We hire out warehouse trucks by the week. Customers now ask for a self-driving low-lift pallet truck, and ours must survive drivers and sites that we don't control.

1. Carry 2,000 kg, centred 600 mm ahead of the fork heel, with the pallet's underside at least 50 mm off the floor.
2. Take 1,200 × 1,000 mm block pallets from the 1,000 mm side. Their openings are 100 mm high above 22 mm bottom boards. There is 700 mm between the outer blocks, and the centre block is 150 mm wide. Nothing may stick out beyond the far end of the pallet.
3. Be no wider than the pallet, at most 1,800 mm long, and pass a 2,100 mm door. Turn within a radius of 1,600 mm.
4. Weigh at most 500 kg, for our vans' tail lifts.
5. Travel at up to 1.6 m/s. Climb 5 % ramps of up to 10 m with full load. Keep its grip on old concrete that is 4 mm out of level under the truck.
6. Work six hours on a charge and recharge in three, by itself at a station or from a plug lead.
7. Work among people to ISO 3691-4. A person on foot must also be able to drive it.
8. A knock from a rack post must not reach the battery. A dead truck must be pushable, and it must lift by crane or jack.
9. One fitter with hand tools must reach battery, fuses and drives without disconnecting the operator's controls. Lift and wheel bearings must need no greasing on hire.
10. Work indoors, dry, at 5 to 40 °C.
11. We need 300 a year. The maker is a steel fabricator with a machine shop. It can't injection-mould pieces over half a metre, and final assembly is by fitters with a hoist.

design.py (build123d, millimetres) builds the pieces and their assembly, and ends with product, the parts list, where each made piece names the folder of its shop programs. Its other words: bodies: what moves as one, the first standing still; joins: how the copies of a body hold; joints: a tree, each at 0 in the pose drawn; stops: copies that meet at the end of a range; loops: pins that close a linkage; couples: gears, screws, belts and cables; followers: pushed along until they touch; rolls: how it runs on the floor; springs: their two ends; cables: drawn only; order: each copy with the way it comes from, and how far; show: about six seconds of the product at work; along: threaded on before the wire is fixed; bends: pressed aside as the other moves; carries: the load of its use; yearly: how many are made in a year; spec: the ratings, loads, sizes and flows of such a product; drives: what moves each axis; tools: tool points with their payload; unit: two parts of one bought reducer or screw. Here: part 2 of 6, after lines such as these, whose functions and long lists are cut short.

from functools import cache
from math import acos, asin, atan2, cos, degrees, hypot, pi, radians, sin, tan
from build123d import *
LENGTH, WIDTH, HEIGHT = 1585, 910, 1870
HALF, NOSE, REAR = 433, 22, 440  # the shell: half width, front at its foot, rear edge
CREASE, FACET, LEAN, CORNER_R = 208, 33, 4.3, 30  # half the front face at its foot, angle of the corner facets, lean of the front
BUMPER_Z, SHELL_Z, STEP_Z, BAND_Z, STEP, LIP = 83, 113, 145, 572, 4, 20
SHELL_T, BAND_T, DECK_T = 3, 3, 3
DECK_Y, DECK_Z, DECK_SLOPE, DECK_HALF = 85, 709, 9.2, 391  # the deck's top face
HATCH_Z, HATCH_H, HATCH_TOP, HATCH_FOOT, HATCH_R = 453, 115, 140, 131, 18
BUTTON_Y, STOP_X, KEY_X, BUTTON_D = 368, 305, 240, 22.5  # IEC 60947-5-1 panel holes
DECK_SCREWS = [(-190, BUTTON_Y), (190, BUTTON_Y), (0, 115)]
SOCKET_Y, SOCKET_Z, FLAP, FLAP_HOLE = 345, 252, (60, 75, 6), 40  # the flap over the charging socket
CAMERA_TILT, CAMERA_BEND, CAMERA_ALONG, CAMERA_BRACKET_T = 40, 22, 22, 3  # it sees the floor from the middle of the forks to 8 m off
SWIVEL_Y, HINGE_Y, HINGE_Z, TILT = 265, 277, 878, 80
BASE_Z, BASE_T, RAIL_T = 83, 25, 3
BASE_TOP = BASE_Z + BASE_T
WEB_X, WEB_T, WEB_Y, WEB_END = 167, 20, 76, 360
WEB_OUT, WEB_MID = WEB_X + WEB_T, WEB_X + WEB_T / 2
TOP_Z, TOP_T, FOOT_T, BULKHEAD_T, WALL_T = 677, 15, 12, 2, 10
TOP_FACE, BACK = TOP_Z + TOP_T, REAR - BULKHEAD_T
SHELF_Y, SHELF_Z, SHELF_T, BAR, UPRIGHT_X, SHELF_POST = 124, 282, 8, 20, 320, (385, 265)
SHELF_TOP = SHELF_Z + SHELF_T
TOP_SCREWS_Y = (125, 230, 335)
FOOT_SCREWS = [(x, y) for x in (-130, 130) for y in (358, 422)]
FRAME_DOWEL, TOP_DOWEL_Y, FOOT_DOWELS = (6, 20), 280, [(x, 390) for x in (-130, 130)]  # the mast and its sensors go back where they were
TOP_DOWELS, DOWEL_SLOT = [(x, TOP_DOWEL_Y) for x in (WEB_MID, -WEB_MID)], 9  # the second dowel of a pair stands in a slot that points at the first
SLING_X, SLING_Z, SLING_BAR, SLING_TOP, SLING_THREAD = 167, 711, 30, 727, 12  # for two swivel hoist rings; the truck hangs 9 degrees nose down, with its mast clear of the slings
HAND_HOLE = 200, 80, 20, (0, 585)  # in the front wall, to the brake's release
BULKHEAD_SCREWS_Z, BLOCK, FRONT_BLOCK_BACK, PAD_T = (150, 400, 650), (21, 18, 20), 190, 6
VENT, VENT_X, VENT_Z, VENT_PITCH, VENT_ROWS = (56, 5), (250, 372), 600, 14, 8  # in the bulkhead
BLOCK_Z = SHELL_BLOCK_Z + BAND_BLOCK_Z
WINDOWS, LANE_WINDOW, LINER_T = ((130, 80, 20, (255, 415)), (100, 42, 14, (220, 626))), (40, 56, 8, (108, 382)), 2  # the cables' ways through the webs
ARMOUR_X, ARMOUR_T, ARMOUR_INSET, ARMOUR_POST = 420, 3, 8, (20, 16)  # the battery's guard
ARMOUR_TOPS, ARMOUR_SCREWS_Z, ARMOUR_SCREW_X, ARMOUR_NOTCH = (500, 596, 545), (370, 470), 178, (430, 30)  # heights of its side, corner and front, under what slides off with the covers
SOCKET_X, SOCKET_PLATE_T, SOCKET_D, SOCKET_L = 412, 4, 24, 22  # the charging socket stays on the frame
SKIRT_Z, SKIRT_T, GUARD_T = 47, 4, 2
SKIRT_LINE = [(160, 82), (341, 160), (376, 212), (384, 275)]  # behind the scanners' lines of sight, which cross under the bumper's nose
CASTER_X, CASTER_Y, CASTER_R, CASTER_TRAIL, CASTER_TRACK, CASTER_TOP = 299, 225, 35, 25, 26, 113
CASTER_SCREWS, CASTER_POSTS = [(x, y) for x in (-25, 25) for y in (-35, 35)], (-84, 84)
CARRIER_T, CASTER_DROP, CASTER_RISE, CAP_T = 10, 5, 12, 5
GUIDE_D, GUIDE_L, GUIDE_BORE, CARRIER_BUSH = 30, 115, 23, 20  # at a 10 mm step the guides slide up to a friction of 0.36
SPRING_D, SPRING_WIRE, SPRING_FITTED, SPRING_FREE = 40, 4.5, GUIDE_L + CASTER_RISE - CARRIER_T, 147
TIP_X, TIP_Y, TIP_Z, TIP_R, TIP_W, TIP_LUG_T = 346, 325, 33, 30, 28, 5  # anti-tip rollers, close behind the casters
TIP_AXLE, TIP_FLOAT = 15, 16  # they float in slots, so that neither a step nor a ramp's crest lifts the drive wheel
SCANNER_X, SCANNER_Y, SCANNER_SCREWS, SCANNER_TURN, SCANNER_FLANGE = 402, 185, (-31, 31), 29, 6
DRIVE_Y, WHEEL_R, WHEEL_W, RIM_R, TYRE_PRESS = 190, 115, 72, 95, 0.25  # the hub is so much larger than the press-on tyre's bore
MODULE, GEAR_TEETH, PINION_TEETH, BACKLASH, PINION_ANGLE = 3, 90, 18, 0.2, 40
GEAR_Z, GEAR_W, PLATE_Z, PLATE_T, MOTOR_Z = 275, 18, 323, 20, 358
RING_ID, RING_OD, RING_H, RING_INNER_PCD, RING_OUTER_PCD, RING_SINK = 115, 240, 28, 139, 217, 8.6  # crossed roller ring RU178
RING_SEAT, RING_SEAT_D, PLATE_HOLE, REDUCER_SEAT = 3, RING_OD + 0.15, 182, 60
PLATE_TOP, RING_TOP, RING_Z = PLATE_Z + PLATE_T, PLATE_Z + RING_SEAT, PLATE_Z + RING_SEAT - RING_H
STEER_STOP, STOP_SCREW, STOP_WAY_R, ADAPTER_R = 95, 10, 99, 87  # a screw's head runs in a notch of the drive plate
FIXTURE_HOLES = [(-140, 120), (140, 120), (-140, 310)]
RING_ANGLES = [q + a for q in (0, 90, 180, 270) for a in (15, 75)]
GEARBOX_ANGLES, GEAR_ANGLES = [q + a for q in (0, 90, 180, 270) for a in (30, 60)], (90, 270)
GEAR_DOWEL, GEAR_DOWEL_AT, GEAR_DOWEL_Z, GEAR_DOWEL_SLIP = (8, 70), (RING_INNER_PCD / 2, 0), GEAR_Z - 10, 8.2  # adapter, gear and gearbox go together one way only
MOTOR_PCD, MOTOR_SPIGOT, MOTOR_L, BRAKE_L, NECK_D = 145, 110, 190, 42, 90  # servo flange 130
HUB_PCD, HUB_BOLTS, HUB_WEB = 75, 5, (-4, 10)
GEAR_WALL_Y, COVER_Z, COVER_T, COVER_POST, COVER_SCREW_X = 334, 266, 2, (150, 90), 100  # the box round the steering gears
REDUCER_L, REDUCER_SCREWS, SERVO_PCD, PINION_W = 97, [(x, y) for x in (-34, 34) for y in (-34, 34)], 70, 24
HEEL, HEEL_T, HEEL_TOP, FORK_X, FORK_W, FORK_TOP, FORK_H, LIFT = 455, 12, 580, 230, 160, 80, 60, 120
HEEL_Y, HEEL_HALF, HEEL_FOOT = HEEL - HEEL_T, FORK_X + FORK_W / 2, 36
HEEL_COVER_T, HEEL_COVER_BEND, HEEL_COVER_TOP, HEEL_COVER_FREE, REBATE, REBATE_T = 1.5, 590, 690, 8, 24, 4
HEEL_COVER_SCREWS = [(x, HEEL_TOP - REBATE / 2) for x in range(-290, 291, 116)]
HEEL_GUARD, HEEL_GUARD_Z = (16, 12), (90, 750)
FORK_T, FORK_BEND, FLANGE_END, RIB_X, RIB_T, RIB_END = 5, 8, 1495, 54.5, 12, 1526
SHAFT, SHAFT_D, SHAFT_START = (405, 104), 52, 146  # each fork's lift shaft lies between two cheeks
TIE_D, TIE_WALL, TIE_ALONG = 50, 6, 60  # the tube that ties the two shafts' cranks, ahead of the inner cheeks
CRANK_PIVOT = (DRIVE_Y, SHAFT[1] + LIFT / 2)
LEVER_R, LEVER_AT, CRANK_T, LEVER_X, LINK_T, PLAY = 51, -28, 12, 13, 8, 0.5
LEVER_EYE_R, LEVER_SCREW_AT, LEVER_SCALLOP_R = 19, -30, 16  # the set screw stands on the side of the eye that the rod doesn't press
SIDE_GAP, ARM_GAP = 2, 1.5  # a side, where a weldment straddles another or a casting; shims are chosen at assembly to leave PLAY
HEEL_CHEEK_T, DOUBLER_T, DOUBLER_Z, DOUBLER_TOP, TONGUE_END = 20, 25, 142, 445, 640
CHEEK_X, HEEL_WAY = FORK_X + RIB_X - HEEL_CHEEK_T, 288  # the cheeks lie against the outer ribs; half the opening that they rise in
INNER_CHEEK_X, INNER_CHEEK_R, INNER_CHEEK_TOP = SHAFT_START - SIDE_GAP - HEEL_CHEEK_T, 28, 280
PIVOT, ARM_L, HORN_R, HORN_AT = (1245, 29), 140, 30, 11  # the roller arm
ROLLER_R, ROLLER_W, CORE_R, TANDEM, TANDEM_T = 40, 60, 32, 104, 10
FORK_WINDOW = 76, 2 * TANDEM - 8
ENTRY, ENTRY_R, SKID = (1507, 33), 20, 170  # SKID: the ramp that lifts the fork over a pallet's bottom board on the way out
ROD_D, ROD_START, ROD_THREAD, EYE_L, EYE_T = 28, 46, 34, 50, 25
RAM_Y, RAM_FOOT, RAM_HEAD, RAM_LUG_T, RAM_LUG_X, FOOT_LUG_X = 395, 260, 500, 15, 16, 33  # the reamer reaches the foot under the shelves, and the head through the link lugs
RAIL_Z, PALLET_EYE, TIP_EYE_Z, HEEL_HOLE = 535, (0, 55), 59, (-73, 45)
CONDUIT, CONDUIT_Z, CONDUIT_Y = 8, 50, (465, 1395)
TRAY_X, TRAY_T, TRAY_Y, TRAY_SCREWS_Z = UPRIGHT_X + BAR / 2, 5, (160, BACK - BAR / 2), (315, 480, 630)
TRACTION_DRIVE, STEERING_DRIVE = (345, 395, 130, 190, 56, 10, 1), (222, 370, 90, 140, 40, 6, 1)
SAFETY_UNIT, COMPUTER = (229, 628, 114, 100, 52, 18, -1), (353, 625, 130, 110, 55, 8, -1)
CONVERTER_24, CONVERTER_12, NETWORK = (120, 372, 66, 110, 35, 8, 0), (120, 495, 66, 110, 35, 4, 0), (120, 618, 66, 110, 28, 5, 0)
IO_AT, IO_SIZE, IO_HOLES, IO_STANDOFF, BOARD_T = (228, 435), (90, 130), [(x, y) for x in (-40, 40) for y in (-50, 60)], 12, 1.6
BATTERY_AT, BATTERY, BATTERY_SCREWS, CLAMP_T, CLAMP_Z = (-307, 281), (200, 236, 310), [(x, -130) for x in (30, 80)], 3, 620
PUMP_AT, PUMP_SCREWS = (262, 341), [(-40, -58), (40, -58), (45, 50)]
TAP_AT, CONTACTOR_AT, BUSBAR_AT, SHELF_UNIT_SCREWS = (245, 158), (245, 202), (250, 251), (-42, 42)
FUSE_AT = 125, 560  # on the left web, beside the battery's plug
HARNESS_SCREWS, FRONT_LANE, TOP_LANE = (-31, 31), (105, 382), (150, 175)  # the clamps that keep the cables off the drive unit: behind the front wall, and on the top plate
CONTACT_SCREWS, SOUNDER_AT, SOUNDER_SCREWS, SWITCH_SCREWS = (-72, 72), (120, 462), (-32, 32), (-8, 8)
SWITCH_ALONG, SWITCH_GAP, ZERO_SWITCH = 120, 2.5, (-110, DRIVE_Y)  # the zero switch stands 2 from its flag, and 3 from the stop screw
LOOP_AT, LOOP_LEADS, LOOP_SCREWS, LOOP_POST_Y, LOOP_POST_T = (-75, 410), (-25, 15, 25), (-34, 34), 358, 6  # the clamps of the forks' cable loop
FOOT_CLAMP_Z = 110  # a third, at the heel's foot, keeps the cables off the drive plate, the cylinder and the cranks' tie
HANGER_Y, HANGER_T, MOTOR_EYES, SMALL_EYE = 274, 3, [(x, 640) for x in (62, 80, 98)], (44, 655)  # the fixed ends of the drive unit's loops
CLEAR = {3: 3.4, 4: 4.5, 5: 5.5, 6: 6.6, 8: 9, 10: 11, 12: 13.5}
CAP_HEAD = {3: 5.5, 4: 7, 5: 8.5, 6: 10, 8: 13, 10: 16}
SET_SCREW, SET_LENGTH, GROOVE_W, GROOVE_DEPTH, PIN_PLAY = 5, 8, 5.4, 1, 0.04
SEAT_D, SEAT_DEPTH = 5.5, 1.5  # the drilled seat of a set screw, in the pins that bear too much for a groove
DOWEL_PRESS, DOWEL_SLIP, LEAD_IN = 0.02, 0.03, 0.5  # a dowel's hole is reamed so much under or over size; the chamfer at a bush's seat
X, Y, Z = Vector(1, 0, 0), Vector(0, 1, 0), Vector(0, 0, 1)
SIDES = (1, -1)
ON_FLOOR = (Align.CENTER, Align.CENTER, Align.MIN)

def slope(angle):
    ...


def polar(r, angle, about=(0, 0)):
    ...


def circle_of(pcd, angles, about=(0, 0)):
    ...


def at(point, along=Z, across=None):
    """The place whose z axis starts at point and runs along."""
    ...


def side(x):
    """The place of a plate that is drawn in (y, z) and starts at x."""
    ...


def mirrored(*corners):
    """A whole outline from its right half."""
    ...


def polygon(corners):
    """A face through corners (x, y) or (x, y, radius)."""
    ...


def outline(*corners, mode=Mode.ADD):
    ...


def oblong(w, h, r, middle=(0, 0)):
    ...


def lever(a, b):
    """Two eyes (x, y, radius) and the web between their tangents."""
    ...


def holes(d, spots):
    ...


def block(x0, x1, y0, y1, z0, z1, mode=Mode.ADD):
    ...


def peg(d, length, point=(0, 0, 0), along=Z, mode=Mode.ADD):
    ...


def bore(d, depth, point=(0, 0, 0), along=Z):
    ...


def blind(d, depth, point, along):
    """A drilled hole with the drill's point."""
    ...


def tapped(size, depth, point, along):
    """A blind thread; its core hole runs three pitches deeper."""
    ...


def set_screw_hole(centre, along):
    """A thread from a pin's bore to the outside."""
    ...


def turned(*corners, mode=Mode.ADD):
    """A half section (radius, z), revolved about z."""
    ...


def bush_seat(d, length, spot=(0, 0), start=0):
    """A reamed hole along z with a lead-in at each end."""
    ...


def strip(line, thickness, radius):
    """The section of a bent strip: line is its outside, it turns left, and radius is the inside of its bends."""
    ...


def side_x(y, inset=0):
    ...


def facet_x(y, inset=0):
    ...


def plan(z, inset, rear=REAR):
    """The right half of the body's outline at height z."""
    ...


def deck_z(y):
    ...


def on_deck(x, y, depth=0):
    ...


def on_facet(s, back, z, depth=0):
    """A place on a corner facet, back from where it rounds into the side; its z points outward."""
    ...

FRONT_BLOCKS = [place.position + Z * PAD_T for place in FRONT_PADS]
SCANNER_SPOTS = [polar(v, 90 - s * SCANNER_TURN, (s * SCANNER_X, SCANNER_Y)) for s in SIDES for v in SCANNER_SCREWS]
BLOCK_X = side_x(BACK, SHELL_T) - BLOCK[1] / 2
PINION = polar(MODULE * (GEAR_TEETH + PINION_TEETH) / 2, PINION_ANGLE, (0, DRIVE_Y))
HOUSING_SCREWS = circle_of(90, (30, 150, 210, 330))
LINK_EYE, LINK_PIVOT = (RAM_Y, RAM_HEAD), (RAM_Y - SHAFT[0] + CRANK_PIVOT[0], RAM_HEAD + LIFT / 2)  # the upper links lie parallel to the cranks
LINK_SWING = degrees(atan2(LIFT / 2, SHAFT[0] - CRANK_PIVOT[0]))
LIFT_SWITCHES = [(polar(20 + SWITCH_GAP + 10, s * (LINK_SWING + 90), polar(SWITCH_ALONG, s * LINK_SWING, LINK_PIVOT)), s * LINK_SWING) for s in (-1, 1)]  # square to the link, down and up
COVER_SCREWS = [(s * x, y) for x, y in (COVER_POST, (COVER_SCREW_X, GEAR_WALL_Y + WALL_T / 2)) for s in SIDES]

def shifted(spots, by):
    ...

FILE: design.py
def unit_screws(unit):
    y, z, wide, high, *_ = unit
    return [(y + u * (wide / 2 - 10), z + v * (high / 2 - 6)) for u in (-1, 1) for v in (-1, 1)]


def round_the_foot(inset):
    """The body's outline at its foot, from the left rear end round the nose."""
    right = [c[:2] for c in plan(SHELL_Z, inset)]
    return [(-x, y) for x, y in right[::-1]] + right


def make_base_plate():
    """Its rear corners are bare underneath, outside the anti-tip rollers: a toe jack goes there."""
    with BuildPart() as base:
        with BuildSketch():
            outline(*mirrored(*plan(SHELL_Z, RAIL_T - STEP, BACK)))
            holes(284, [(0, DRIVE_Y)])
            outline(*mirrored((135, DRIVE_Y + 30), (150, 255), (205, 255, 12), (205, 352), (HEEL_WAY, 352, 12), (HEEL_WAY, REAR)), mode=Mode.SUBTRACT)
            for s in SIDES:
                holes(136, [(s * CASTER_X, CASTER_Y)])
                holes(10, [(s * CASTER_X, CASTER_Y + v) for v in CASTER_POSTS])
                holes(40, [(s * SCANNER_X, SCANNER_Y)])
            holes(CLEAR[5], [(p.X, p.Y) for p in FRONT_BLOCKS])
            holes(CLEAR[4], SCANNER_SPOTS)
        extrude(amount=BASE_T)
    return base.part


def make_block_pad():
    """Lifts a front block over the bumper rail."""
    with BuildPart() as pad:
        with BuildSketch():
            RectangleRounded(BLOCK[2], BLOCK[1] - 2, 3)
            holes(CLEAR[5], [(0, 0)])
        extrude(amount=PAD_T)
    return pad.part


def make_bumper_rail():
    with BuildPart() as rail:
        extrude(strip(round_the_foot(-STEP), RAIL_T, CORNER_R + STEP - RAIL_T), SHELL_Z - BUMPER_Z, dir=Z)
        bore(8, 10, (side_x(REAR - 40) - 3, REAR - 40, SHELL_Z - BUMPER_Z), X)  # a notch for the bumper's lead
    return rail.part


def dowel_hole(point, along):
    """Takes half of a frame dowel."""
    d, length = FRAME_DOWEL
    blind(round(d - 0.3, 1), length / 2 + 1, point, along)
    bore(d - DOWEL_PRESS, length / 2 + 0.5, point, along)


def web(face, windows, threads):
    """face: the side that carries the units."""
    with BuildPart() as plate:
        with BuildSketch():
            outline((WEB_Y, BASE_TOP), (255, BASE_TOP), (WEB_END, 170, 30), (WEB_END, TOP_Z), (WEB_Y, TOP_Z))
            for window in windows:
                outline(*oblong(*window), mode=Mode.SUBTRACT)
        extrude(amount=WEB_T)
        bush_seat(28, WEB_T, CRANK_PIVOT)
        bush_seat(23, WEB_T, LINK_PIVOT)
        dowel_hole((TOP_DOWEL_Y, TOP_Z, WEB_T / 2), -Y)
        for size, spots in threads:
            for spot in spots:
                tapped(size, 11, (*spot, face), -Z if face else Z)
        for y in TOP_SCREWS_Y:
            tapped(8, 17, (y, TOP_Z, WEB_T / 2), -Y)
    return plate.part


def make_right_web():
    return web(WEB_T, WINDOWS, [(4, unit_screws(unit)) for unit in (CONVERTER_24, CONVERTER_12, NETWORK)])


def make_left_web():
    return web(0, (*WINDOWS, LANE_WINDOW), [(5, shifted([(0, v) for v in SHELF_UNIT_SCREWS], FUSE_AT)), (4, shifted([(0, v) for v in SOUNDER_SCREWS], SOUNDER_AT)),
                   (3, [polar(u, angle, spot) for spot, angle in LIFT_SWITCHES for u in SWITCH_SCREWS])])


def liner(wide, high, r, middle):
    """Keeps the cables off a window's cut edge."""
    with BuildPart() as edge:
        with BuildSketch():
            outline(*oblong(wide, high, r, middle))
            outline(*oblong(wide - 2 * LINER_T, high - 2 * LINER_T, r - LINER_T, middle), mode=Mode.SUBTRACT)
        extrude(amount=WEB_T)
    return edge.part


def make_drive_plate(seat=True):
    """The ring's seat and the reducer's are cut in one set-up, after welding."""
    axis, head = (0, DRIVE_Y), CAP_HEAD[STOP_SCREW] / 2
    ends = [[polar(head, s * (90 - STEER_STOP), polar(r, 180 - s * STEER_STOP, axis)) for r in (60, 120)] for s in SIDES]
    with BuildSketch() as notch:
        outline(*ends[0], (-150, ends[0][1][1]), (-150, ends[1][1][1]), *ends[1][::-1])
        with Locations(axis):
            Circle(STOP_WAY_R, mode=Mode.INTERSECT)
    with BuildPart() as plate:
        with BuildSketch():
            outline(*mirrored((WEB_X, 58, 6), (WEB_X, WEB_END), (70, 425), (FOOT_LUG_X, 425), (FOOT_LUG_X, 350, 12)))
            holes(PLATE_HOLE, [axis])
            add(notch.sketch, mode=Mode.SUBTRACT)
            holes(8, circle_of(RING_OUTER_PCD, RING_ANGLES, axis))
            holes(REDUCER_SEAT, [PINION])
            holes(6, shifted(REDUCER_SCREWS, PINION))
            holes(CLEAR[8], FIXTURE_HOLES)
        extrude(amount=PLATE_T)
        for spot in shifted([(0, u) for u in SWITCH_SCREWS], ZERO_SWITCH):
            tapped(3, 10, (*spot, PLATE_T), -Z)
        if seat:
            bore(RING_SEAT_D, RING_SEAT, (*axis, 0))
            with Locations(axis):
                Cone(RING_SEAT_D / 2 + LEAD_IN, RING_SEAT_D / 2, LEAD_IN, align=ON_FLOOR, mode=Mode.SUBTRACT)
    return plate.part


def make_front_wall():
    with BuildPart() as wall:
        with BuildSketch():
            outline(*mirrored((WEB_OUT, PLATE_TOP), (WEB_OUT, 640, 10)))
            outline(*oblong(*HAND_HOLE), mode=Mode.SUBTRACT)
            holes(5, [(x, HATCH_Z) for x in CONTACT_SCREWS])
            holes(6, [(-ARMOUR_SCREW_X, z) for z in ARMOUR_SCREWS_Z])
            holes(5, [(s * FRONT_LANE[0], FRONT_LANE[1] + u) for s in SIDES for u in HARNESS_SCREWS])
        extrude(amount=WALL_T)
    return wall.part


def make_gear_wall():
    """Closes the gears' box behind, and carries the cylinder's thrust to the webs."""
    with BuildPart() as wall:
        with BuildSketch():
            outline(*mirrored((WEB_X, COVER_Z), (WEB_X, PLATE_Z)))
        extrude(amount=WALL_T)
        for s in SIDES:
            tapped(5, 12, (s * COVER_SCREW_X, COVER_Z, WALL_T / 2), Y)
    return wall.part


def make_cover_post():
    with BuildPart() as bar:
        Box(BAR, BAR, PLATE_Z - COVER_Z, align=ON_FLOOR)
        tapped(5, 12, (0, 0, 0), Z)
    return bar.part


def make_gear_cover():
    """Keeps fingers and floor dirt from the steering gears; the gearbox swings in its opening."""
    low, half = COVER_Z - COVER_T, WEB_X - 1
    with BuildPart() as cover:
        extrude(side(-half) * strip([(45, PLATE_Z - 2), (45, low), (GEAR_WALL_Y + WALL_T + 2, low)], COVER_T, 2), 2 * half, dir=X)
        for d, spot in ((250, (0, DRIVE_Y)), (16, PINION), *((CLEAR[5], spot) for spot in COVER_SCREWS)):
            bore(d, COVER_T, (*spot, low))
    return cover.part


def make_loop_post():
    x, z = LOOP_AT
    with BuildPart() as post:
        with BuildSketch():
            outline((x - 40, PLATE_TOP), (x + 40, PLATE_TOP), (x + 42, z + 9, 4), (x - 42, z + 9, 4))
            holes(5, [(x + u, z) for u in LOOP_SCREWS])
        extrude(amount=LOOP_POST_T)
    return post.part


def make_cable_hanger():
    with BuildPart() as hanger:
        with BuildSketch():
            outline((34, TOP_Z), (34, 644, 4), (50, 628, 6), (110, 628, 6), (110, TOP_Z))
            holes(12, MOTOR_EYES)
            holes(10, [SMALL_EYE])
        extrude(amount=HANGER_T)
    return hanger.part


def make_foot_lug():
    with BuildPart() as lug:
        with BuildSketch():
            outline((GEAR_WALL_Y + WALL_T, PLATE_Z), (GEAR_WALL_Y + WALL_T, COVER_Z + 5), (RAM_Y - 10, RAM_FOOT - 28, 20), (RAM_Y + 27, RAM_FOOT - 28, 20), (RAM_Y + 29, PLATE_Z))
            holes(25, [(RAM_Y, RAM_FOOT)])
        extrude(amount=RAM_LUG_T)
        set_screw_hole((RAM_Y, RAM_FOOT, RAM_LUG_T / 2), -Y)
    return lug.part


def shelf(s, rim, threads):
    """rim: its outer corners, from front to rear."""
    with BuildPart() as plate:
        with BuildSketch():
            outline(*((s * x, *rest) for x, *rest in ((WEB_OUT, SHELF_Y), *rim, (HEEL_WAY, BACK - BAR), (HEEL_WAY, 392, 4), (258, 392, 4), (258, 413, 3), (WEB_OUT, 413))))  # the heel rises behind it
            holes(18, [(s * CASTER_X, CASTER_Y + v) for v in CASTER_POSTS])  # the ways to the caster's screws
            holes(15, shifted(CASTER_SCREWS, (s * CASTER_X, CASTER_Y)))
            for size, spots in threads:
                holes(size, spots)
        extrude(amount=SHELF_T)
    return plate.part


def make_right_shelf():
    rim = [(330, SHELF_Y, 10), (400, 175, 10), (400, BACK - BAR, 10)]
    return shelf(1, rim, [(8, shifted(PUMP_SCREWS, PUMP_AT)), (5, [(x + u, y) for x, y in (TAP_AT, CONTACTOR_AT, BUSBAR_AT) for u in SHELF_UNIT_SCREWS])])


def facet_y(x, inset):
    return NOSE + inset / cos(radians(FACET)) + (x - CREASE) * slope(FACET)


def make_left_shelf():
    """Carries the whole battery, and backs the foot of its guard."""
    x, inset = ARMOUR_X - ARMOUR_T, ARMOUR_INSET + ARMOUR_T + PLAY
    rim = [(facet_x(SHELF_Y, inset), SHELF_Y, 10), (x, facet_y(x, inset), 10), (x, BACK - BAR)]
    return shelf(-1, rim, [(8, shifted(BATTERY_SCREWS, BATTERY_AT))])


GUARD_POST = ARMOUR_POST[0] / 2 + ARMOUR_T - ARMOUR_X, BACK - BAR - ARMOUR_POST[1] / 2
GUARD_POST_L, ARMOUR_Y = ARMOUR_TOPS[0] - SHELF_TOP, WEB_Y - WALL_T - ARMOUR_T
ARMOUR_SCREWS = [place for z in ARMOUR_SCREWS_Z for place in (at((-ARMOUR_SCREW_X, ARMOUR_Y, z), -Y), at((-ARMOUR_X, GUARD_POST[1], z), -X))]


def make_battery_guard():
    """Takes a knock that passes over the bumper, and leads it into front wall, shelf and post."""
    (flank, corner, front), (notch_z, notch) = ARMOUR_TOPS, ARMOUR_NOTCH
    line = [(-ARMOUR_X, BACK - BAR), (-ARMOUR_X, facet_y(ARMOUR_X, ARMOUR_INSET)), (-facet_x(ARMOUR_Y, ARMOUR_INSET), ARMOUR_Y), (-WEB_X - 1, ARMOUR_Y)]
    with BuildPart() as guard:
        extrude(Pos(0, 0, SHELF_Z) * strip(line, ARMOUR_T, 2 * ARMOUR_T), corner - SHELF_Z, dir=Z)
        with Locations(on_facet(-1, 0, 0)):
            block(-200, 4, flank, corner, -260, 10, Mode.SUBTRACT)
            block(165, 300, front, corner, -100, 10, Mode.SUBTRACT)
        with BuildSketch(Plane.XZ.offset(-ARMOUR_Y)):  # the way of the charging contacts' lead
            outline(*oblong(140, notch, 10, (-WEB_X, notch_z)))
        extrude(amount=-ARMOUR_T, mode=Mode.SUBTRACT)
        with Locations(*ARMOUR_SCREWS):
            Cylinder(CLEAR[6] / 2, 2 * ARMOUR_T, mode=Mode.SUBTRACT)
    return guard.part


def make_guard_post():
    wide, deep = ARMOUR_POST
    with BuildPart() as bar:
        Box(wide, deep, GUARD_POST_L, align=ON_FLOOR)
        for z in ARMOUR_SCREWS_Z:
            bore(6, wide, (-wide / 2, 0, z - SHELF_TOP), X)
    return bar.part


def make_socket_plate():
    """Hangs under the left shelf."""
    with BuildPart() as plate:
        with BuildSketch():
            outline((SOCKET_Y - 25, SHELF_Z), (SOCKET_Y - 25, SOCKET_Z - 25, 10), (SOCKET_Y + 25, SOCKET_Z - 25, 10), (SOCKET_Y + 25, SHELF_Z))
            holes(SOCKET_D + 0.5, [(SOCKET_Y, SOCKET_Z)])
        extrude(amount=SOCKET_PLATE_T)
    return plate.part


UPRIGHT_L, TRAY_POST_L, SHELF_POST_L = 670 - BASE_TOP, 650 - SHELF_TOP, SHELF_Z - BASE_TOP
DECK_POST_TOP = on_deck(*DECK_SCREWS[2], DECK_T).position
DECK_POST_L = DECK_POST_TOP.Z - TOP_FACE


def make_upright():
    with BuildPart() as bar:
        Box(BAR, BAR, UPRIGHT_L, align=ON_FLOOR)
        for z in BULKHEAD_SCREWS_Z:
            bore(5, BAR, (0, -BAR / 2, z - BASE_TOP), Y)
        bore(6, BAR, (0, -BAR / 2, CLAMP_Z - BASE_TOP), Y)
        for z in TRAY_SCREWS_Z:
            bore(5, BAR, (-BAR / 2, 0, z - BASE_TOP), X)
    return bar.part


def make_tray_post():
    with BuildPart() as bar:
        Box(BAR, BAR, TRAY_POST_L, align=ON_FLOOR)
        for z in TRAY_SCREWS_Z:
            bore(5, BAR, (-BAR / 2, 0, z - SHELF_TOP), X)
    return bar.part


def make_shelf_post():
    with BuildPart() as bar:
        Box(BAR, BAR, SHELF_POST_L, align=ON_FLOOR)
    return bar.part


def make_deck_post():
    top = Plane(origin=(0, 0, DECK_POST_L), z_dir=(0, -slope(DECK_SLOPE), 1))
    with BuildPart() as bar:
        Box(BAR, BAR, DECK_POST_L + 5, align=ON_FLOOR)
        split(bisect_by=top, keep=Keep.BOTTOM)
        tapped(5, 11, top.origin, -top.z_dir)
    return bar.part


def make_skirt():
    """Shields the caster under the bumper, behind the scanner."""
    with BuildPart() as skirt:
        extrude(strip(SKIRT_LINE, SKIRT_T, 5), BASE_Z - SKIRT_Z, dir=Z)
    return skirt.part


def make_scanner_guard():
    with BuildPart() as guard:
        with BuildSketch():
            outline(*shifted(SKIRT_LINE[:1], (0, -4)), (345, 127), (420, 156, 12), (437, 180, 12), (437, 278, 10), (377, 278), (369.5, 214), (336.5, 165), (158, 89))
            holes(9, SCANNER_SPOTS[:2])  # the ways to the scanner's screws
        extrude(amount=GUARD_T)
    return guard.part


def make_tip_lug():
    with BuildPart() as lug:
        with BuildSketch():
            outline((TIP_Y - 28, BASE_Z), (TIP_Y - 16, TIP_Z - 16, 13), (TIP_Y + 16, TIP_Z - 16, 13), (TIP_Y + 28, BASE_Z))
            with Locations((TIP_Y, TIP_Z + TIP_FLOAT / 2)):
                RectangleRounded(TIP_AXLE + 0.6, TIP_AXLE + TIP_FLOAT, TIP_AXLE / 2 - 0.5, mode=Mode.SUBTRACT)
        extrude(amount=TIP_LUG_T)
    return lug.part


def ring(outer, inner, length, edge=0.5):
    """A turned sleeve with its edges broken."""
    r, R = inner / 2, outer / 2
    with BuildPart() as sleeve:
        turned((r + 0.4, 0), (R - edge, 0), (R, edge), (R, length - edge), (R - edge, length), (r + 0.4, length), (r, length - 0.4), (r, 0.4))
    return sleeve.part


def make_tip_roller():
    return ring(2 * TIP_R, TIP_AXLE + 0.3, TIP_W, 1.5)


TIP_HALF = TIP_W / 2 + 1
TIP_REACH = TIP_HALF + TIP_LUG_T + PLAY


def make_tip_sleeve():
    """The screw clamps it between two washers, and leaves the lugs free."""
    return ring(TIP_AXLE, 10.5, 2 * TIP_REACH, 0.4)


def dowel_seats(spots, slotted):
    """A reamed hole for the first dowel, and a milled slot for the second."""
    holes(FRAME_DOWEL[0] + DOWEL_SLIP, spots[:1])
    if slotted:
        with Locations(spots[1]):
            SlotOverall(DOWEL_SLOT, FRAME_DOWEL[0] + DOWEL_SLIP, mode=Mode.SUBTRACT)


TOP_SCREWS = [(s * WEB_MID, y) for s in SIDES for y in TOP_SCREWS_Y]


def make_top_plate(slotted=True):
    with BuildPart() as plate:
        with BuildSketch():
            outline(*mirrored((WEB_OUT, 90, 12), (WEB_OUT, BACK - 1, 6)))
            holes(CLEAR[8], TOP_SCREWS)
            holes(8, FOOT_SCREWS + shifted(HOUSING_SCREWS, (0, SWIVEL_Y)))
            holes(62.5, [(0, SWIVEL_Y)])
            holes(5, [(s * TOP_LANE[0], TOP_LANE[1] + u) for s in SIDES for u in HARNESS_SCREWS])
            dowel_seats(TOP_DOWELS, slotted)
            holes(FRAME_DOWEL[0] - DOWEL_PRESS, FOOT_DOWELS)
        extrude(amount=TOP_T)
    return plate.part


def make_sling_block():
    """With its plug out, it takes a swivel hoist ring M12 of 500 kg through the bulkhead."""
    with BuildPart() as bar:
        Box(SLING_BAR, SLING_BAR, SLING_TOP - TOP_FACE, align=ON_FLOOR)
        bore(SLING_THREAD, SLING_BAR, (0, -SLING_BAR / 2, SLING_Z - TOP_FACE), Y)
    return bar.part


def make_heel_guard():
    """Stands 2 beside the heel's edge, all through the lift."""
    (wide, deep), (low, top) = HEEL_GUARD, HEEL_GUARD_Z
    with BuildPart() as bar:
        Box(wide, deep, top - low, align=ON_FLOOR)
        for z in BULKHEAD_SCREWS_Z:
            bore(CLEAR[5], deep, (0, -deep / 2, z - low), Y)
    return bar.part


def make_bulkhead():
    """Closes the body behind; two tabs carry the deck."""
    under = lambda y: deck_z(y) - DECK_T / cos(radians(DECK_SLOPE))
    top, tab_x, tab = under(BACK) - 1.5, DECK_SCREWS[1][0], 25
    with BuildPart() as sheet:
        with BuildSketch(Plane.XZ.offset(-REAR)):
            outline(*mirrored((204, TOP_Z - 4, 8), (204, DOUBLER_TOP + LIFT + 10), (HEEL_WAY, DOUBLER_TOP + LIFT + 10, 8), (HEEL_WAY, BASE_Z + 2), (429, BASE_Z + 2, 3), (429, 721), (388, top)))
            with Locations(*[(s * tab_x, top) for s in SIDES]):
                RectangleRounded(2 * tab + 6, 16, 1.2, mode=Mode.SUBTRACT)
            holes(CLEAR[5], [(s * x, z) for s in SIDES for x, heights in ((UPRIGHT_X, BULKHEAD_SCREWS_Z), (BLOCK_X, BLOCK_Z)) for z in heights])
            holes(CLEAR[SLING_THREAD], [(s * SLING_X, SLING_Z) for s in SIDES])
            with Locations(*[(s * x, VENT_Z + row * VENT_PITCH) for s in SIDES for x in VENT_X for row in range(VENT_ROWS)]):
                SlotOverall(*VENT, mode=Mode.SUBTRACT)
        extrude(amount=BULKHEAD_T)
        section = strip([(REAR, top - 10), (REAR, under(REAR)), (BUTTON_Y - 16, under(BUTTON_Y - 16))], BULKHEAD_T, 2)
        for s in SIDES:
            extrude(side(s * tab_x - tab) * section, 2 * tab, dir=X)
            with Locations(on_deck(s * tab_x, BUTTON_Y)):
                Cylinder(3.2, 20, mode=Mode.SUBTRACT)
    return sheet.part


def make_tray():
    with BuildPart() as tray:
        with BuildSketch():
            outline((TRAY_Y[0] - 10, 296, 5), (BACK - 2, 296, 5), (BACK - 2, 684, 5), (TRAY_Y[0] + 10, 684, 5), (TRAY_Y[0] - 10, 645, 5))
            outline(*oblong(210, 56, 15, (295, 534)), mode=Mode.SUBTRACT)  # for the cables
            holes(CLEAR[5], [(y, z) for y in TRAY_Y for z in TRAY_SCREWS_Z])
            holes(4, [spot for unit in (TRACTION_DRIVE, STEERING_DRIVE, SAFETY_UNIT, COMPUTER) for spot in unit_screws(unit)])
            holes(4.2, shifted(IO_HOLES, IO_AT))
        extrude(amount=TRAY_T)
    return tray.part


BATTERY_TOP, CLAMP_Y = SHELF_TOP + BATTERY[2], 380


def make_battery_clamp():
    with BuildPart() as clamp:
        extrude(side(-18) * strip([(CLAMP_Y - 14, BATTERY_TOP), (BACK - BAR, BATTERY_TOP), (BACK - BAR, CLAMP_Z + 14)], CLAMP_T, 3), 36, dir=X)
        bore(CLEAR[6], CLAMP_T, (0, CLAMP_Y, BATTERY_TOP))
        bore(CLEAR[6], CLAMP_T, (0, BACK - BAR, CLAMP_Z), -Y)
    return clamp.part


SPRING_TOP = CASTER_TOP + CARRIER_T + SPRING_FITTED

def make_caster_carrier():
    with BuildPart() as plate:
        with BuildSketch():
            outline(*mirrored((21, -107, 14), (37, -45, 10), (37, 45, 10), (21, 107, 14)))
            holes(GUIDE_D + 0.2, [(0, v) for v in CASTER_POSTS])
            holes(CLEAR[8], CASTER_SCREWS)
        extrude(amount=CARRIER_T)
    return plate.part


def make_guide_sleeve():
    """Welded into the carrier from below, with a bush in each end. Its top is the bump stop."""
    with BuildPart() as guide:
        peg(GUIDE_D, GUIDE_L)
        bush_seat(GUIDE_BORE, GUIDE_L)
    return guide.part


def make_spring_post():
    r, length = (20 - PIN_PLAY) / 2, SPRING_TOP - BASE_TOP
    with BuildPart() as post:
        turned((CLEAR[10] / 2, 0), (r - 0.7, 0), (r, 0.7), (r, length - 0.7), (r - 0.7, length), (CLEAR[10] / 2, length))
    return post.part


def make_spring_cap():
    with BuildPart() as cap:
        with BuildSketch():
            Circle(SPRING_D / 2 + 2)
            holes(CLEAR[10], [(0, 0)])
        extrude(amount=CAP_T)
    return cap.part


def make_caster_spring():
    with BuildPart() as spring:
        peg(SPRING_D, SPRING_FITTED)
        bore(SPRING_D - 2 * SPRING_WIRE, SPRING_FITTED)
    return spring.part


# ================================================================ Drive and steering
def teeth(count):
    """Involute teeth of 20 degrees; one points along x."""
    pitch_r, pressure = MODULE * count / 2, radians(20)
    base, root, tip = pitch_r * cos(pressure), pitch_r - 1.25 * MODULE, pitch_r + MODULE
    involute = lambda a: tan(a) - a
    half = lambda r: degrees((pi * MODULE - 2 * BACKLASH) / 4 / pitch_r + involute(pressure) - involute(acos(min(base / r, 1))))
    heel = 0.5 + 9 / count  # the hob's round at the root
    start = max(base, root + heel)
    flank = [(r, half(r)) for r in (start, start + 0.4 * (tip - start), tip)]
    foot = root, half(start) + degrees((heel - 0.25) / root)
    edges = []
    for k in range(count):
        point = lambda r, a: Vector(polar(r, 360 * k / count + a))
        rising, falling = [point(r, -a) for r, a in flank], [point(r, a) for r, a in flank[::-1]]
        knees = [point(root + heel, way * half(start)) for way in (-1, 1)]
        run_in, run_out = [point(foot[0], -foot[1]), knees[0], rising[0]], [falling[-1], knees[1], point(*foot), point(foot[0], 360 / count - foot[1])]
        lines = [(a, b) for run in (run_in, run_out) for a, b in zip(run, run[1:]) if (a - b).length > 1e-6]
        edges += [*(Edge.make_line(a, b) for a, b in lines), Edge.make_three_point_arc(*rising), Edge.make_three_point_arc(*falling), Edge.make_three_point_arc(rising[-1], point(tip, 0), falling[0])]
    return Face(Wire(edges))


GEARBOX_SCREWS, GEAR_SCREWS = circle_of(RING_INNER_PCD, GEARBOX_ANGLES), circle_of(RING_INNER_PCD, GEAR_ANGLES)


def make_steering_gear(cut=True):
    """Two screws of its own hold it to ring and adapter while the gearbox is off."""
    tip, hub, spigot = MODULE * (GEAR_TEETH + 2) / 2, RING_Z - GEAR_Z, (RING_ID - 0.05) / 2
    with BuildPart() as gear:
        turned((NECK_D / 2 + 1, 0), (tip, 0), (tip, GEAR_W), (87, GEAR_W), (87, hub), (spigot, hub), (spigot, hub + 3), (spigot - 1, hub + 4), (NECK_D / 2, hub + 4), (NECK_D / 2, 1))
        if cut:
            extrude(teeth(GEAR_TEETH), 30, dir=Z, mode=Mode.INTERSECT)
            rows = (CLEAR[8], GEARBOX_SCREWS), (8, GEAR_SCREWS), (GEAR_DOWEL[0] - DOWEL_PRESS, [GEAR_DOWEL_AT])
            add([Solid.make_cylinder(d / 2, hub, Plane(origin=spot)) for d, spots in rows for spot in spots], mode=Mode.SUBTRACT)
    return gear.part


PINION_KEY = 6, 12.8  # DIN 6885 for a 20 mm shaft: width, and its floor from the axis


def make_steering_pinion(cut=True):
    tip = MODULE * (PINION_TEETH + 2) / 2
    with BuildPart() as pinion:
        turned((10.5, 0), (tip, 0), (tip, PINION_W), (10.5, PINION_W), (10, PINION_W - 0.5), (10, 0.5))
        if cut:
            extrude(teeth(PINION_TEETH), PINION_W, dir=Z, mode=Mode.INTERSECT)
            block(0, PINION_KEY[1], -PINION_KEY[0] / 2, PINION_KEY[0] / 2, 0, PINION_W, Mode.SUBTRACT)
    return pinion.part


ADAPTER_H, ADAPTER_SEAT, FLAG_Z, STOP_Z, NECK_TOP = MOTOR_Z - RING_TOP, 22, 25, 9, 336


def make_motor_adapter(drilled=True):
    """Stands on the ring's inner race. Its two bores, turned in one set-up, centre the motor on the gearbox's neck; its spigot is free in the ring."""
    spigot, seat, neck, r = (RING_ID - 0.5) / 2, MOTOR_SPIGOT / 2, NECK_D / 2, ADAPTER_R
    with BuildPart() as adapter:
        turned((neck + 1, -4), (spigot - 1, -4), (spigot, -3), (spigot, 0), (r - 1, 0), (r, 1), (r, ADAPTER_H - 1), (r - 1, ADAPTER_H), (seat + 1, ADAPTER_H), (seat, ADAPTER_H - 1),
               (seat, ADAPTER_H - 6), (neck, ADAPTER_H - 6), (neck, -3))
        if drilled:
            for spot in GEARBOX_SCREWS + GEAR_SCREWS:
                bore(CLEAR[8], ADAPTER_H, (*spot, 0))
                bore(14, ADAPTER_H, (*spot, ADAPTER_SEAT))
            bore(GEAR_DOWEL_SLIP, ADAPTER_H, (*GEAR_DOWEL_AT, 0))
            for spot in circle_of(MOTOR_PCD, range(45, 360, 90)):
                tapped(8, 20, (*spot, ADAPTER_H), -Z)
            tapped(6, 14, (-r, 0, FLAG_Z), X)  # the flag that marks straight ahead
            tapped(STOP_SCREW, 23, (-r, 0, STOP_Z), X)
    return adapter.part


HUB_SPOTS = circle_of(HUB_PCD, range(90, 450, 360 // HUB_BOLTS))


def make_wheel_hub(drilled=True):
    half, (near, far), inside, seat = WHEEL_W / 2, HUB_WEB, RIM_R - 11, RIM_R + TYRE_PRESS / 2
    with BuildPart() as hub:
        turned((20, near), (inside - 4, near), (inside, near - 4), (inside, 1 - half), (inside + 1, -half), (seat, -half), (seat, half - 3), (RIM_R - 1, half),
               (inside + 1, half), (inside, half - 1), (inside, far + 4), (inside - 4, far), (21, far), (20, far - 1))
        if drilled:
            for spot in HUB_SPOTS:
                bore(CLEAR[10], far - near, (*spot, near))
    return hub.part


def tyre(inner, outer, width, edge):
    with BuildPart() as tread:
        turned((inner, -width / 2), (outer, -width / 2, edge), (outer, width / 2, edge), (inner, width / 2))
    return tread.part


def make_drive_tyre():
    """Cast polyurethane on a steel band, pressed onto the hub."""
    return tyre(RIM_R, WHEEL_R, WHEEL_W, 6)


# ================================================================ Forks and lift linkage
ROD_FRONT, ROD_REAR = polar(LEVER_R, LEVER_AT - 90, SHAFT), polar(HORN_R, 90 + HORN_AT, PIVOT)
ROD_SPAN = hypot(ROD_REAR[0] - ROD_FRONT[0], ROD_REAR[1] - ROD_FRONT[1])
ROD_WAY = Vector(0, ROD_REAR[0] - ROD_FRONT[0], ROD_REAR[1] - ROD_FRONT[1]) / ROD_SPAN
ROD_L = ROD_SPAN - ROD_START - EYE_L
ARM_RISE = degrees(asin((ROLLER_R - PIVOT[1]) / ARM_L))
TANDEM_AT = polar(ARM_L, ARM_RISE, PIVOT)
ARM_HALF, ARM_CHEEK, TANDEM_X = RIB_X - ARM_GAP, 11, ROLLER_W / 2 + 1
UNDER_TOP, FORK_LOW = FORK_TOP - FORK_T, FORK_TOP - FORK_H
TIP_LINE = mirrored((FORK_W / 2, FLANGE_END + 1), (74, 1531), (32, LENGTH - 2))  # the taper runs unbroken into the flanges
TIP_LOW, RIB_LEAD = 44, (1498, 62)


@cache
def make_fork():
    half, flat = FORK_W / 2, FORK_W / 2 - FORK_T - FORK_BEND - 1
    with BuildPart() as fork:
        channel = strip([(half, FORK_LOW), (half, FORK_TOP), (-half, FORK_TOP), (-half, FORK_LOW)], FORK_T, FORK_BEND)
        extrude(Plane.XZ.offset(-HEEL_Y) * channel, FLANGE_END - HEEL_Y, dir=Y)
        with BuildSketch(Plane.XY.offset(UNDER_TOP)):
            outline(*mirrored((flat, FLANGE_END - 5), (flat, FLANGE_END + FORK_T), (half - 1, FLANGE_END + FORK_T), (*TIP_LINE[1], 15), (TIP_LINE[2][0] - 1, LENGTH, 15)))
        extrude(amount=FORK_T)
        with BuildSketch(Plane.XY.offset(UNDER_TOP)):  # the rollers' window
            outline(*oblong(*FORK_WINDOW, 12, (0, TANDEM_AT[0])))
        extrude(amount=FORK_T, mode=Mode.SUBTRACT)
        with BuildSketch(Plane.YZ):  # the taper toward the tip, and the way in for the pivot pin
            outline((1400, FORK_LOW), (FLANGE_END, FORK_LOW), (FLANGE_END, 38))
            outline(*oblong(24, 44, 11, (PIVOT[0], PIVOT[1] - 10)))
        extrude(amount=half, both=True, mode=Mode.SUBTRACT)
    return fork.part


@cache
def make_fork_rib():
    """Stiffens the fork and carries its pins"""
    y, z = PIVOT
    with BuildPart() as rib:
        with BuildSketch():
            outline((HEEL_Y, UNDER_TOP), (HEEL_Y, 24), (y - 14 - SKID, 24), (y - 14, z - 17, 14), (y + 14, z - 17, 14), (y + 45, 24, 30), (ENTRY[0] - 35, 24), (ENTRY[0] - 12, ENTRY[1] - 13),
                    (ENTRY[0] + 10, ENTRY[1] - 13, 10), (RIB_END, TIP_LOW), (RIB_END, UNDER_TOP))
            holes(20, [PIVOT])
            holes(12, [ENTRY])
            holes(14, [RIB_LEAD])
        extrude(amount=RIB_T)
        for spot in (PIVOT, ENTRY):
            set_screw_hole((*spot, RIB_T / 2), -Y)
    return rib.part


def make_fork_tip():
    with BuildPart() as tip:
        extrude(strip(TIP_LINE, FORK_T, 10), UNDER_TOP - TIP_LOW, dir=Z)
        bore(12, FORK_T, (0, LENGTH - 2, TIP_EYE_Z - TIP_LOW), -Y)
    return tip.part


def make_heel_plate(rebated=True):
    """The cover and its screws lie sunk in a rebate, out of the load's way."""
    gap = FORK_X - FORK_W / 2
    with BuildPart() as heel:
        with BuildSketch():
            outline(*mirrored((gap, HEEL_FOOT), (gap, FORK_TOP, FORK_T + FORK_BEND), (HEEL_HALF, FORK_TOP), (HEEL_HALF, HEEL_TOP, 2)))
            holes(18, [PALLET_EYE])
            holes(5, [HEEL_HOLE, *((LOOP_AT[0] + u, z) for z in (LOOP_AT[1], FOOT_CLAMP_Z) for u in LOOP_SCREWS)])
            holes(4, HEEL_COVER_SCREWS)
        extrude(amount=HEEL_T)
        if rebated:
            block(-HEEL_HALF, HEEL_HALF, HEEL_TOP - REBATE, HEEL_TOP, 0, REBATE_T, Mode.SUBTRACT)
    return heel.part


HEEL_COVER_Y = HEEL - REBATE_T + HEEL_COVER_T


def make_heel_cover():
    """Bent HEEL_COVER_FREE degrees further than it sits, so that its lip stays on the bulkhead all through the lift"""
    line = [(HEEL_COVER_Y, HEEL_TOP - REBATE + 1), (HEEL_COVER_Y, HEEL_COVER_BEND), (REAR + HEEL_COVER_T, HEEL_COVER_TOP)]
    with BuildPart() as cover:
        extrude(side(-HEEL_HALF) * strip(line, HEEL_COVER_T, 12), 2 * HEEL_HALF, dir=X)
        for x, z in HEEL_COVER_SCREWS:
            bore(CLEAR[5], HEEL_COVER_T, (x, HEEL_COVER_Y, z), -Y)  # it grows with the heat
    return cover.part


def make_heel_doubler():
    """Carries the upper link's pull down to the cheeks, and ties the inner cheek to the outer"""
    inner = INNER_CHEEK_X + HEEL_CHEEK_T
    with BuildPart() as doubler:
        with BuildSketch():
            outline((CHEEK_X, DOUBLER_Z), (CHEEK_X, DOUBLER_TOP), (WEB_X, DOUBLER_TOP), (WEB_X, INNER_CHEEK_TOP + 40, 30), (inner, INNER_CHEEK_TOP), (inner, DOUBLER_Z))
        extrude(amount=DOUBLER_T)
    return doubler.part


def make_conduit():
    """Takes the tip laser's cable along the inner rib"""
    with BuildPart() as tube:
        with BuildSketch():
            RectangleRounded(CONDUIT, CONDUIT, 1.5)
            RectangleRounded(CONDUIT - 2, CONDUIT - 2, 0.5, mode=Mode.SUBTRACT)
        extrude(amount=CONDUIT_Y[1] - CONDUIT_Y[0])
    return tube.part


def make_heel_cheek():
    """Bears the lift shaft. Its tongue takes the push rod's 35 kN into the fork, and its back stiffens the heel"""
    y, z, back = *SHAFT, HEEL_Y - DOUBLER_T
    with BuildPart() as cheek:
        with BuildSketch():
            outline((TONGUE_END, UNDER_TOP), (HEEL_Y, UNDER_TOP), (HEEL_Y, DOUBLER_TOP), (back, DOUBLER_TOP), (back, 280), (back - 10, z + 64, 60), (y - 32, z + 32, 24), (y - 32, z - 32, 20),
                    (y - 8, z - 32, 6), (y + 26, 24, 20), (TONGUE_END - 110, 24), (TONGUE_END, UNDER_TOP - 12))
        extrude(amount=HEEL_CHEEK_T)
        bush_seat(30, HEEL_CHEEK_T, SHAFT)
    return cheek.part


def make_inner_cheek():
    """The lift shaft's second bearing: the push rod acts between the two, and bends neither shaft nor heel"""
    y, z, back, r = *SHAFT, HEEL_Y - DOUBLER_T, INNER_CHEEK_R
    with BuildPart() as cheek:
        with BuildSketch():
            outline((HEEL_Y, HEEL_FOOT), (HEEL_Y, INNER_CHEEK_TOP), (back, INNER_CHEEK_TOP), (back - 10, z + 64, 60), (y - r, z + r, 30), (y - r, z - r, r - 1),
                    (back + 4, z - r - 4, 15), (HEEL_Y - 12, HEEL_FOOT))  # its foot spreads the pull along the fork's flange
        extrude(amount=HEEL_CHEEK_T)
        bush_seat(30, HEEL_CHEEK_T, SHAFT)
    return cheek.part


def make_link_lug():
    """Its bore and the ram lugs' are one size and in one line."""
    with BuildPart() as lug:
        with BuildSketch():
            outline((HEEL_Y, DOUBLER_TOP), (HEEL_Y, RAIL_Z), (LINK_EYE[0] - 26, RAIL_Z), (LINK_EYE[0] - 26, 478, 20), (HEEL_Y - DOUBLER_T, DOUBLER_TOP))
        extrude(amount=WEB_T)
        bush_seat(25, WEB_T, LINK_EYE)
    return lug.part


def make_ram_lug():
    with BuildPart() as lug:
        with BuildSketch():
            outline((HEEL_Y, 400), (HEEL_Y, RAIL_Z), (RAM_Y - 24, RAIL_Z), (RAM_Y - 24, RAM_HEAD - 26, 16), (427, RAM_HEAD - 26, 8), (427, 420))
            holes(25, [(RAM_Y, RAM_HEAD)])
        extrude(amount=RAM_LUG_T)
        set_screw_hole((RAM_Y, RAM_HEAD, RAM_LUG_T / 2), Y)
    return lug.part


def make_heel_rail():
    with BuildPart() as rail:
        with BuildSketch():
            outline(*mirrored((WEB_OUT + 6, RAM_Y - 26, 8), (WEB_OUT + 6, HEEL_Y)))
            holes(CLEAR[8], [(s * (RAM_LUG_X + RAM_LUG_T / 2), RAM_Y) for s in SIDES])  # the ways to the ram pin's screws
        extrude(amount=RAM_LUG_T)
    return rail.part


SHAFT_END, SHAFT_PIN_L, SHAFT_SCREWS_X = CHEEK_X - SIDE_GAP, CHEEK_X + HEEL_CHEEK_T - INNER_CHEEK_X, (WEB_MID, FORK_X)
TIE_AT, TIE_HALF = polar(-TIE_ALONG, -LINK_SWING, SHAFT), WEB_X - SIDE_GAP - CRANK_T


def make_lift_shaft():
    """Carries one fork's cranks and levers, on a pin that runs right through; z is measured from the truck's middle."""
    with BuildPart() as shaft:
        peg(SHAFT_D, SHAFT_END - SHAFT_START, (0, 0, SHAFT_START))
        bore(25, SHAFT_END)
        for x in SHAFT_SCREWS_X:
            set_screw_hole((0, 0, x), Y)
    return shaft.part


def make_crank_tie():
    """Keeps the two forks in step under a load that stands to one side."""
    with BuildPart() as tube:
        Cylinder(TIE_D / 2, 2 * TIE_HALF)
        Cylinder(TIE_D / 2 - TIE_WALL, 2 * TIE_HALF, mode=Mode.SUBTRACT)
    return tube.part


@cache
def make_crank_plate():
    with BuildPart() as crank:
        with BuildSketch():
            lever((*SHAFT, 37), (*CRANK_PIVOT, 25))
            holes(SHAFT_D + 0.4, [SHAFT])
            holes(25, [CRANK_PIVOT])
        extrude(amount=CRANK_T)
        set_screw_hole((*CRANK_PIVOT, CRANK_T / 2), -X)
    return crank.part


LEVER_SCREW_WAY = Vector(polar(1, LEVER_SCREW_AT))


@cache
def make_lever_plate():
    with BuildPart() as plate:
        with BuildSketch():
            lever((*SHAFT, 36), (*ROD_FRONT, LEVER_EYE_R))
            holes(2 * LEVER_SCALLOP_R, [polar(LEVER_EYE_R + LEVER_SCALLOP_R, LEVER_SCREW_AT, ROD_FRONT)])  # lets the drill start square
            holes(SHAFT_D + 0.4, [SHAFT])
            holes(18, [ROD_FRONT])
        extrude(amount=CRANK_T)
        set_screw_hole((*ROD_FRONT, CRANK_T / 2), LEVER_SCREW_WAY)
    return plate.part


def make_link_plate():
    with BuildPart() as link:
        with BuildSketch():
            lever((*LINK_EYE, 20), (*LINK_PIVOT, 20))
            holes(16, [LINK_EYE, LINK_PIVOT])
        extrude(amount=LINK_T)
    return link.part


LINK_PIN_L = 2 * LINK_T + WEB_T + 2 * SIDE_GAP - 0.5


@cache
def make_link_pin(drilled=True):
    """Pressed into the inner link plate; a screw draws the outer plate onto its other shoulder."""
    r, tight, free, far = 10 - PIN_PLAY / 2, 8.03, 7.98, LINK_T + WEB_T + 2 * SIDE_GAP
    with BuildPart() as pin:
        turned((0, 0), (tight - 0.6, 0), (tight, 0.6), (tight, LINK_T), (r, LINK_T), (r, far - 0.5), (r - 0.5, far), (free, far), (free, LINK_PIN_L - 0.6), (free - 0.6, LINK_PIN_L), (0, LINK_PIN_L))
        if drilled:
            tapped(8, 16, (0, 0, LINK_PIN_L), -Z)
    return pin.part


def pin(d, length, *grooves):
    """A hardened pin; set screws seat in its grooves."""
    r, floor = (d - PIN_PLAY) / 2, d / 2 - GROOVE_DEPTH
    notches = [c for z in grooves for c in ((r, z - GROOVE_W / 2), (floor, z - GROOVE_W / 2), (floor, z + GROOVE_W / 2), (r, z + GROOVE_W / 2))]
    with BuildPart() as piece:
        turned((0, 0), (r - 0.7, 0), (r, 0.7), *notches, (r, length - 0.7), (r - 0.7, length), (0, length))
    return piece.part


def pin_through(d, half, lug):
    """A pin that reaches half to each side, held in two lugs of that thickness."""
    return pin(d, 2 * half, lug / 2, 2 * half - lug / 2)


def seated_pin(d, half, lug):
    """The like, with a drilled seat for each set screw, on the side that carries no load. A hole in each end shows that side, and turns it."""
    with BuildPart() as piece:
        add(pin(d, 2 * half))
        for end, way in ((0, Z), (2 * half, -Z)):
            blind(SEAT_D, SEAT_DEPTH, Vector(0, -d / 2, end) + way * lug / 2, Y)
            blind(3, 2, (0, 2 - d / 3, end), way)
    return piece.part


CRANK_HALF, ROD_HALF, RIB_HALF = WEB_T / 2 + SIDE_GAP + CRANK_T, LEVER_X + CRANK_T, RIB_X + RIB_T


def make_crank_pin():
    return pin_through(25, CRANK_HALF, CRANK_T)


def make_shaft_pin(drilled=True):
    """A screw in its outer end draws it out."""
    with BuildPart() as piece:
        add(pin(25, SHAFT_PIN_L, *(x - INNER_CHEEK_X for x in SHAFT_SCREWS_X)))
        if drilled:
            tapped(8, 12, (0, 0, SHAFT_PIN_L), -Z)
    return piece.part


def make_ram_pin():
    return pin_through(25, RAM_LUG_X + RAM_LUG_T, RAM_LUG_T)


def make_foot_pin():
    return pin_through(25, FOOT_LUG_X + RAM_LUG_T, RAM_LUG_T)


def make_rod_pin(drilled=True):
    return seated_pin(18, ROD_HALF, CRANK_T) if drilled else pin(18, 2 * ROD_HALF)


def make_pivot_pin(drilled=True):
    return seated_pin(20, RIB_HALF, RIB_T) if drilled else pin(20, 2 * RIB_HALF)


def make_tandem_pin():
    return pin_through(20, ARM_HALF, ARM_CHEEK)


def make_entry_axle():
    return pin_through(12, RIB_HALF, RIB_T)


def make_push_rod():
    with BuildPart() as rod:
        peg(ROD_D, ROD_L)
        tapped(18, ROD_THREAD, (0, 0, 0), Z)
    return rod.part


def make_rod_eye():
    """x runs along the rod. Its underside is relieved where the pivot pin passes."""
    with BuildPart() as eye:
        with BuildSketch():
            outline((-EYE_L, -ROD_D / 2), (-41, -ROD_D / 2), (-32, -10, 8), (0, -10), (0, ROD_D / 2), (-EYE_L, ROD_D / 2))
            Circle(14.5)
        extrude(amount=EYE_T)
        bush_seat(22, EYE_T)
    return eye.part


ARM_TIP, ARM_BRIDGE, ARM_FILLET = polar(ARM_L, ARM_RISE - HORN_AT), polar(30, ARM_RISE - HORN_AT), 5.5
ARM_SCREW_AT, ARM_BUSH = 150, (24, 25)  # on the side of the horn that the rod doesn't press; a bush's outside and length
ARM_SCREW_WAY = Vector(polar(1, ARM_SCREW_AT))


@cache
def make_roller_arm(drilled=True):
    """An investment casting, quenched and tempered; z is its pivot, and its horn points along y."""
    hub, bridge, horn, tip = (0, 0, 17), (*ARM_BRIDGE, 11), (0, HORN_R, 15), (*ARM_TIP, 17)
    with BuildPart() as arm:
        for s in SIDES:
            for (near, far), eyes in (((LEVER_X, ARM_HALF), [(hub, bridge)]), ((LEVER_X, ROD_HALF), [(hub, horn), (horn, bridge)]), ((ARM_HALF - ARM_CHEEK, ARM_HALF), [(hub, tip)])):
                with BuildSketch(Plane.XY.offset(min(s * near, s * far))):
                    for ends in eyes:
                        lever(*ends)
                extrude(amount=far - near)
        peg(22, 2 * LEVER_X, (*ARM_BRIDGE, -LEVER_X))
        root, r = ARM_HALF - ARM_CHEEK, bridge[2]
        for s in SIDES:  # the fillets where the cheeks leave the bridge
            section = polygon([(0, s * (root - 8)), (r - 0.1, s * (root - 8)), (r - 0.1, s * root, ARM_FILLET), (r + ARM_FILLET + 0.2, s * root), (r + ARM_FILLET + 0.2, s * (root + 1)), (0, s * (root + 1))])
            add(Pos(ARM_BRIDGE) * Solid.revolve(Plane.XZ * section, 360, Axis.Z))
        if drilled:
            bush_seat(ARM_BUSH[0], 2 * ARM_HALF, start=-ARM_HALF)
            for d, spot in ((18, (0, HORN_R)), (20, ARM_TIP)):
                bore(d, 2 * ARM_HALF, (*spot, -ARM_HALF))
            for s in SIDES:
                set_screw_hole((0, HORN_R, s * (ROD_HALF - CRANK_T / 2)), ARM_SCREW_WAY)
                set_screw_hole((*ARM_TIP, s * (ARM_HALF - ARM_CHEEK / 2)), -Y)
    return arm.part


@cache
def make_tandem_plate():
    with BuildPart() as plate:
        with BuildSketch():
            outline((-TANDEM / 2 - 17, -16, 14), (0, -20, 60), (TANDEM / 2 + 17, -16, 14), (TANDEM / 2 + 17, 16, 14), (0, 20, 60), (-TANDEM / 2 - 17, 16, 14))
            holes(16, [(s * TANDEM / 2, 0) for s in SIDES])
        extrude(amount=TANDEM_T)
        bush_seat(23, TANDEM_T)
        for s in SIDES:
            set_screw_hole((s * TANDEM / 2, 0, TANDEM_T / 2), Y)
    return plate.part


BEARING_W, SEAT_R = 14, 23.49  # 6204; a seat of 47 N7
ROLLER_SHIM = 20, 28, TANDEM_X - ROLLER_W / 2  # DIN 988: takes a bearing's side load from its inner ring to the tandem plate


def make_roller_axle():
    end, seat, spigot, floor, groove = TANDEM_X + TANDEM_T, 10.005, 8 - PIN_PLAY / 2, 8 - GROOVE_DEPTH, TANDEM_X + TANDEM_T / 2
    half = [(12.5, ROLLER_W / 2 - BEARING_W), (seat, ROLLER_W / 2 - BEARING_W), (seat, TANDEM_X - 0.5), (seat - 0.5, TANDEM_X), (spigot, TANDEM_X), (spigot, groove - GROOVE_W / 2),
            (floor, groove - GROOVE_W / 2), (floor, groove + GROOVE_W / 2), (spigot, groove + GROOVE_W / 2), (spigot, end - 0.6), (spigot - 0.6, end), (0, end)]
    with BuildPart() as axle:
        turned(*half, *[(r, -z) for r, z in half[::-1]])
    return axle.part


def make_roller_core():
    """Seats for two 6204 bearings."""
    half = [(21, ROLLER_W / 2 - BEARING_W), (SEAT_R, ROLLER_W / 2 - BEARING_W), (SEAT_R, ROLLER_W / 2 - 0.6), (24.1, ROLLER_W / 2), (CORE_R, ROLLER_W / 2)]
    with BuildPart() as core:
        turned(*half, *[(r, -z) for r, z in half[::-1]])
    return core.part


def make_roller_tyre():
    return tyre(CORE_R, ROLLER_R, ROLLER_W, 3)  # polyurethane 95 Shore A


def make_entry_roller():
    return ring(2 * ENTRY_R, 12.2, 2 * ARM_HALF, 3)


# ================================================================ Mast and tiller
POST_Z = TOP_FACE + FOOT_T
CAMERA_SEAT = Pos(0, CAMERA_BEND) * Rot(CAMERA_TILT, 0, 0) * Pos(0, CAMERA_ALONG, CAMERA_BRACKET_T)
FRONT_CAMERA_SCREWS, BOOM_LEAD = [(x, 159) for x in (-12, 12)], (0, 285)


def make_mast_foot(slotted=True):
    with BuildPart() as foot:
        with BuildSketch():
            outline(*mirrored((145, 343, 10), (145, BACK, 6)))
            holes(CLEAR[8], FOOT_SCREWS)
            dowel_seats(FOOT_DOWELS, slotted)
        extrude(amount=FOOT_T)
    return foot.part
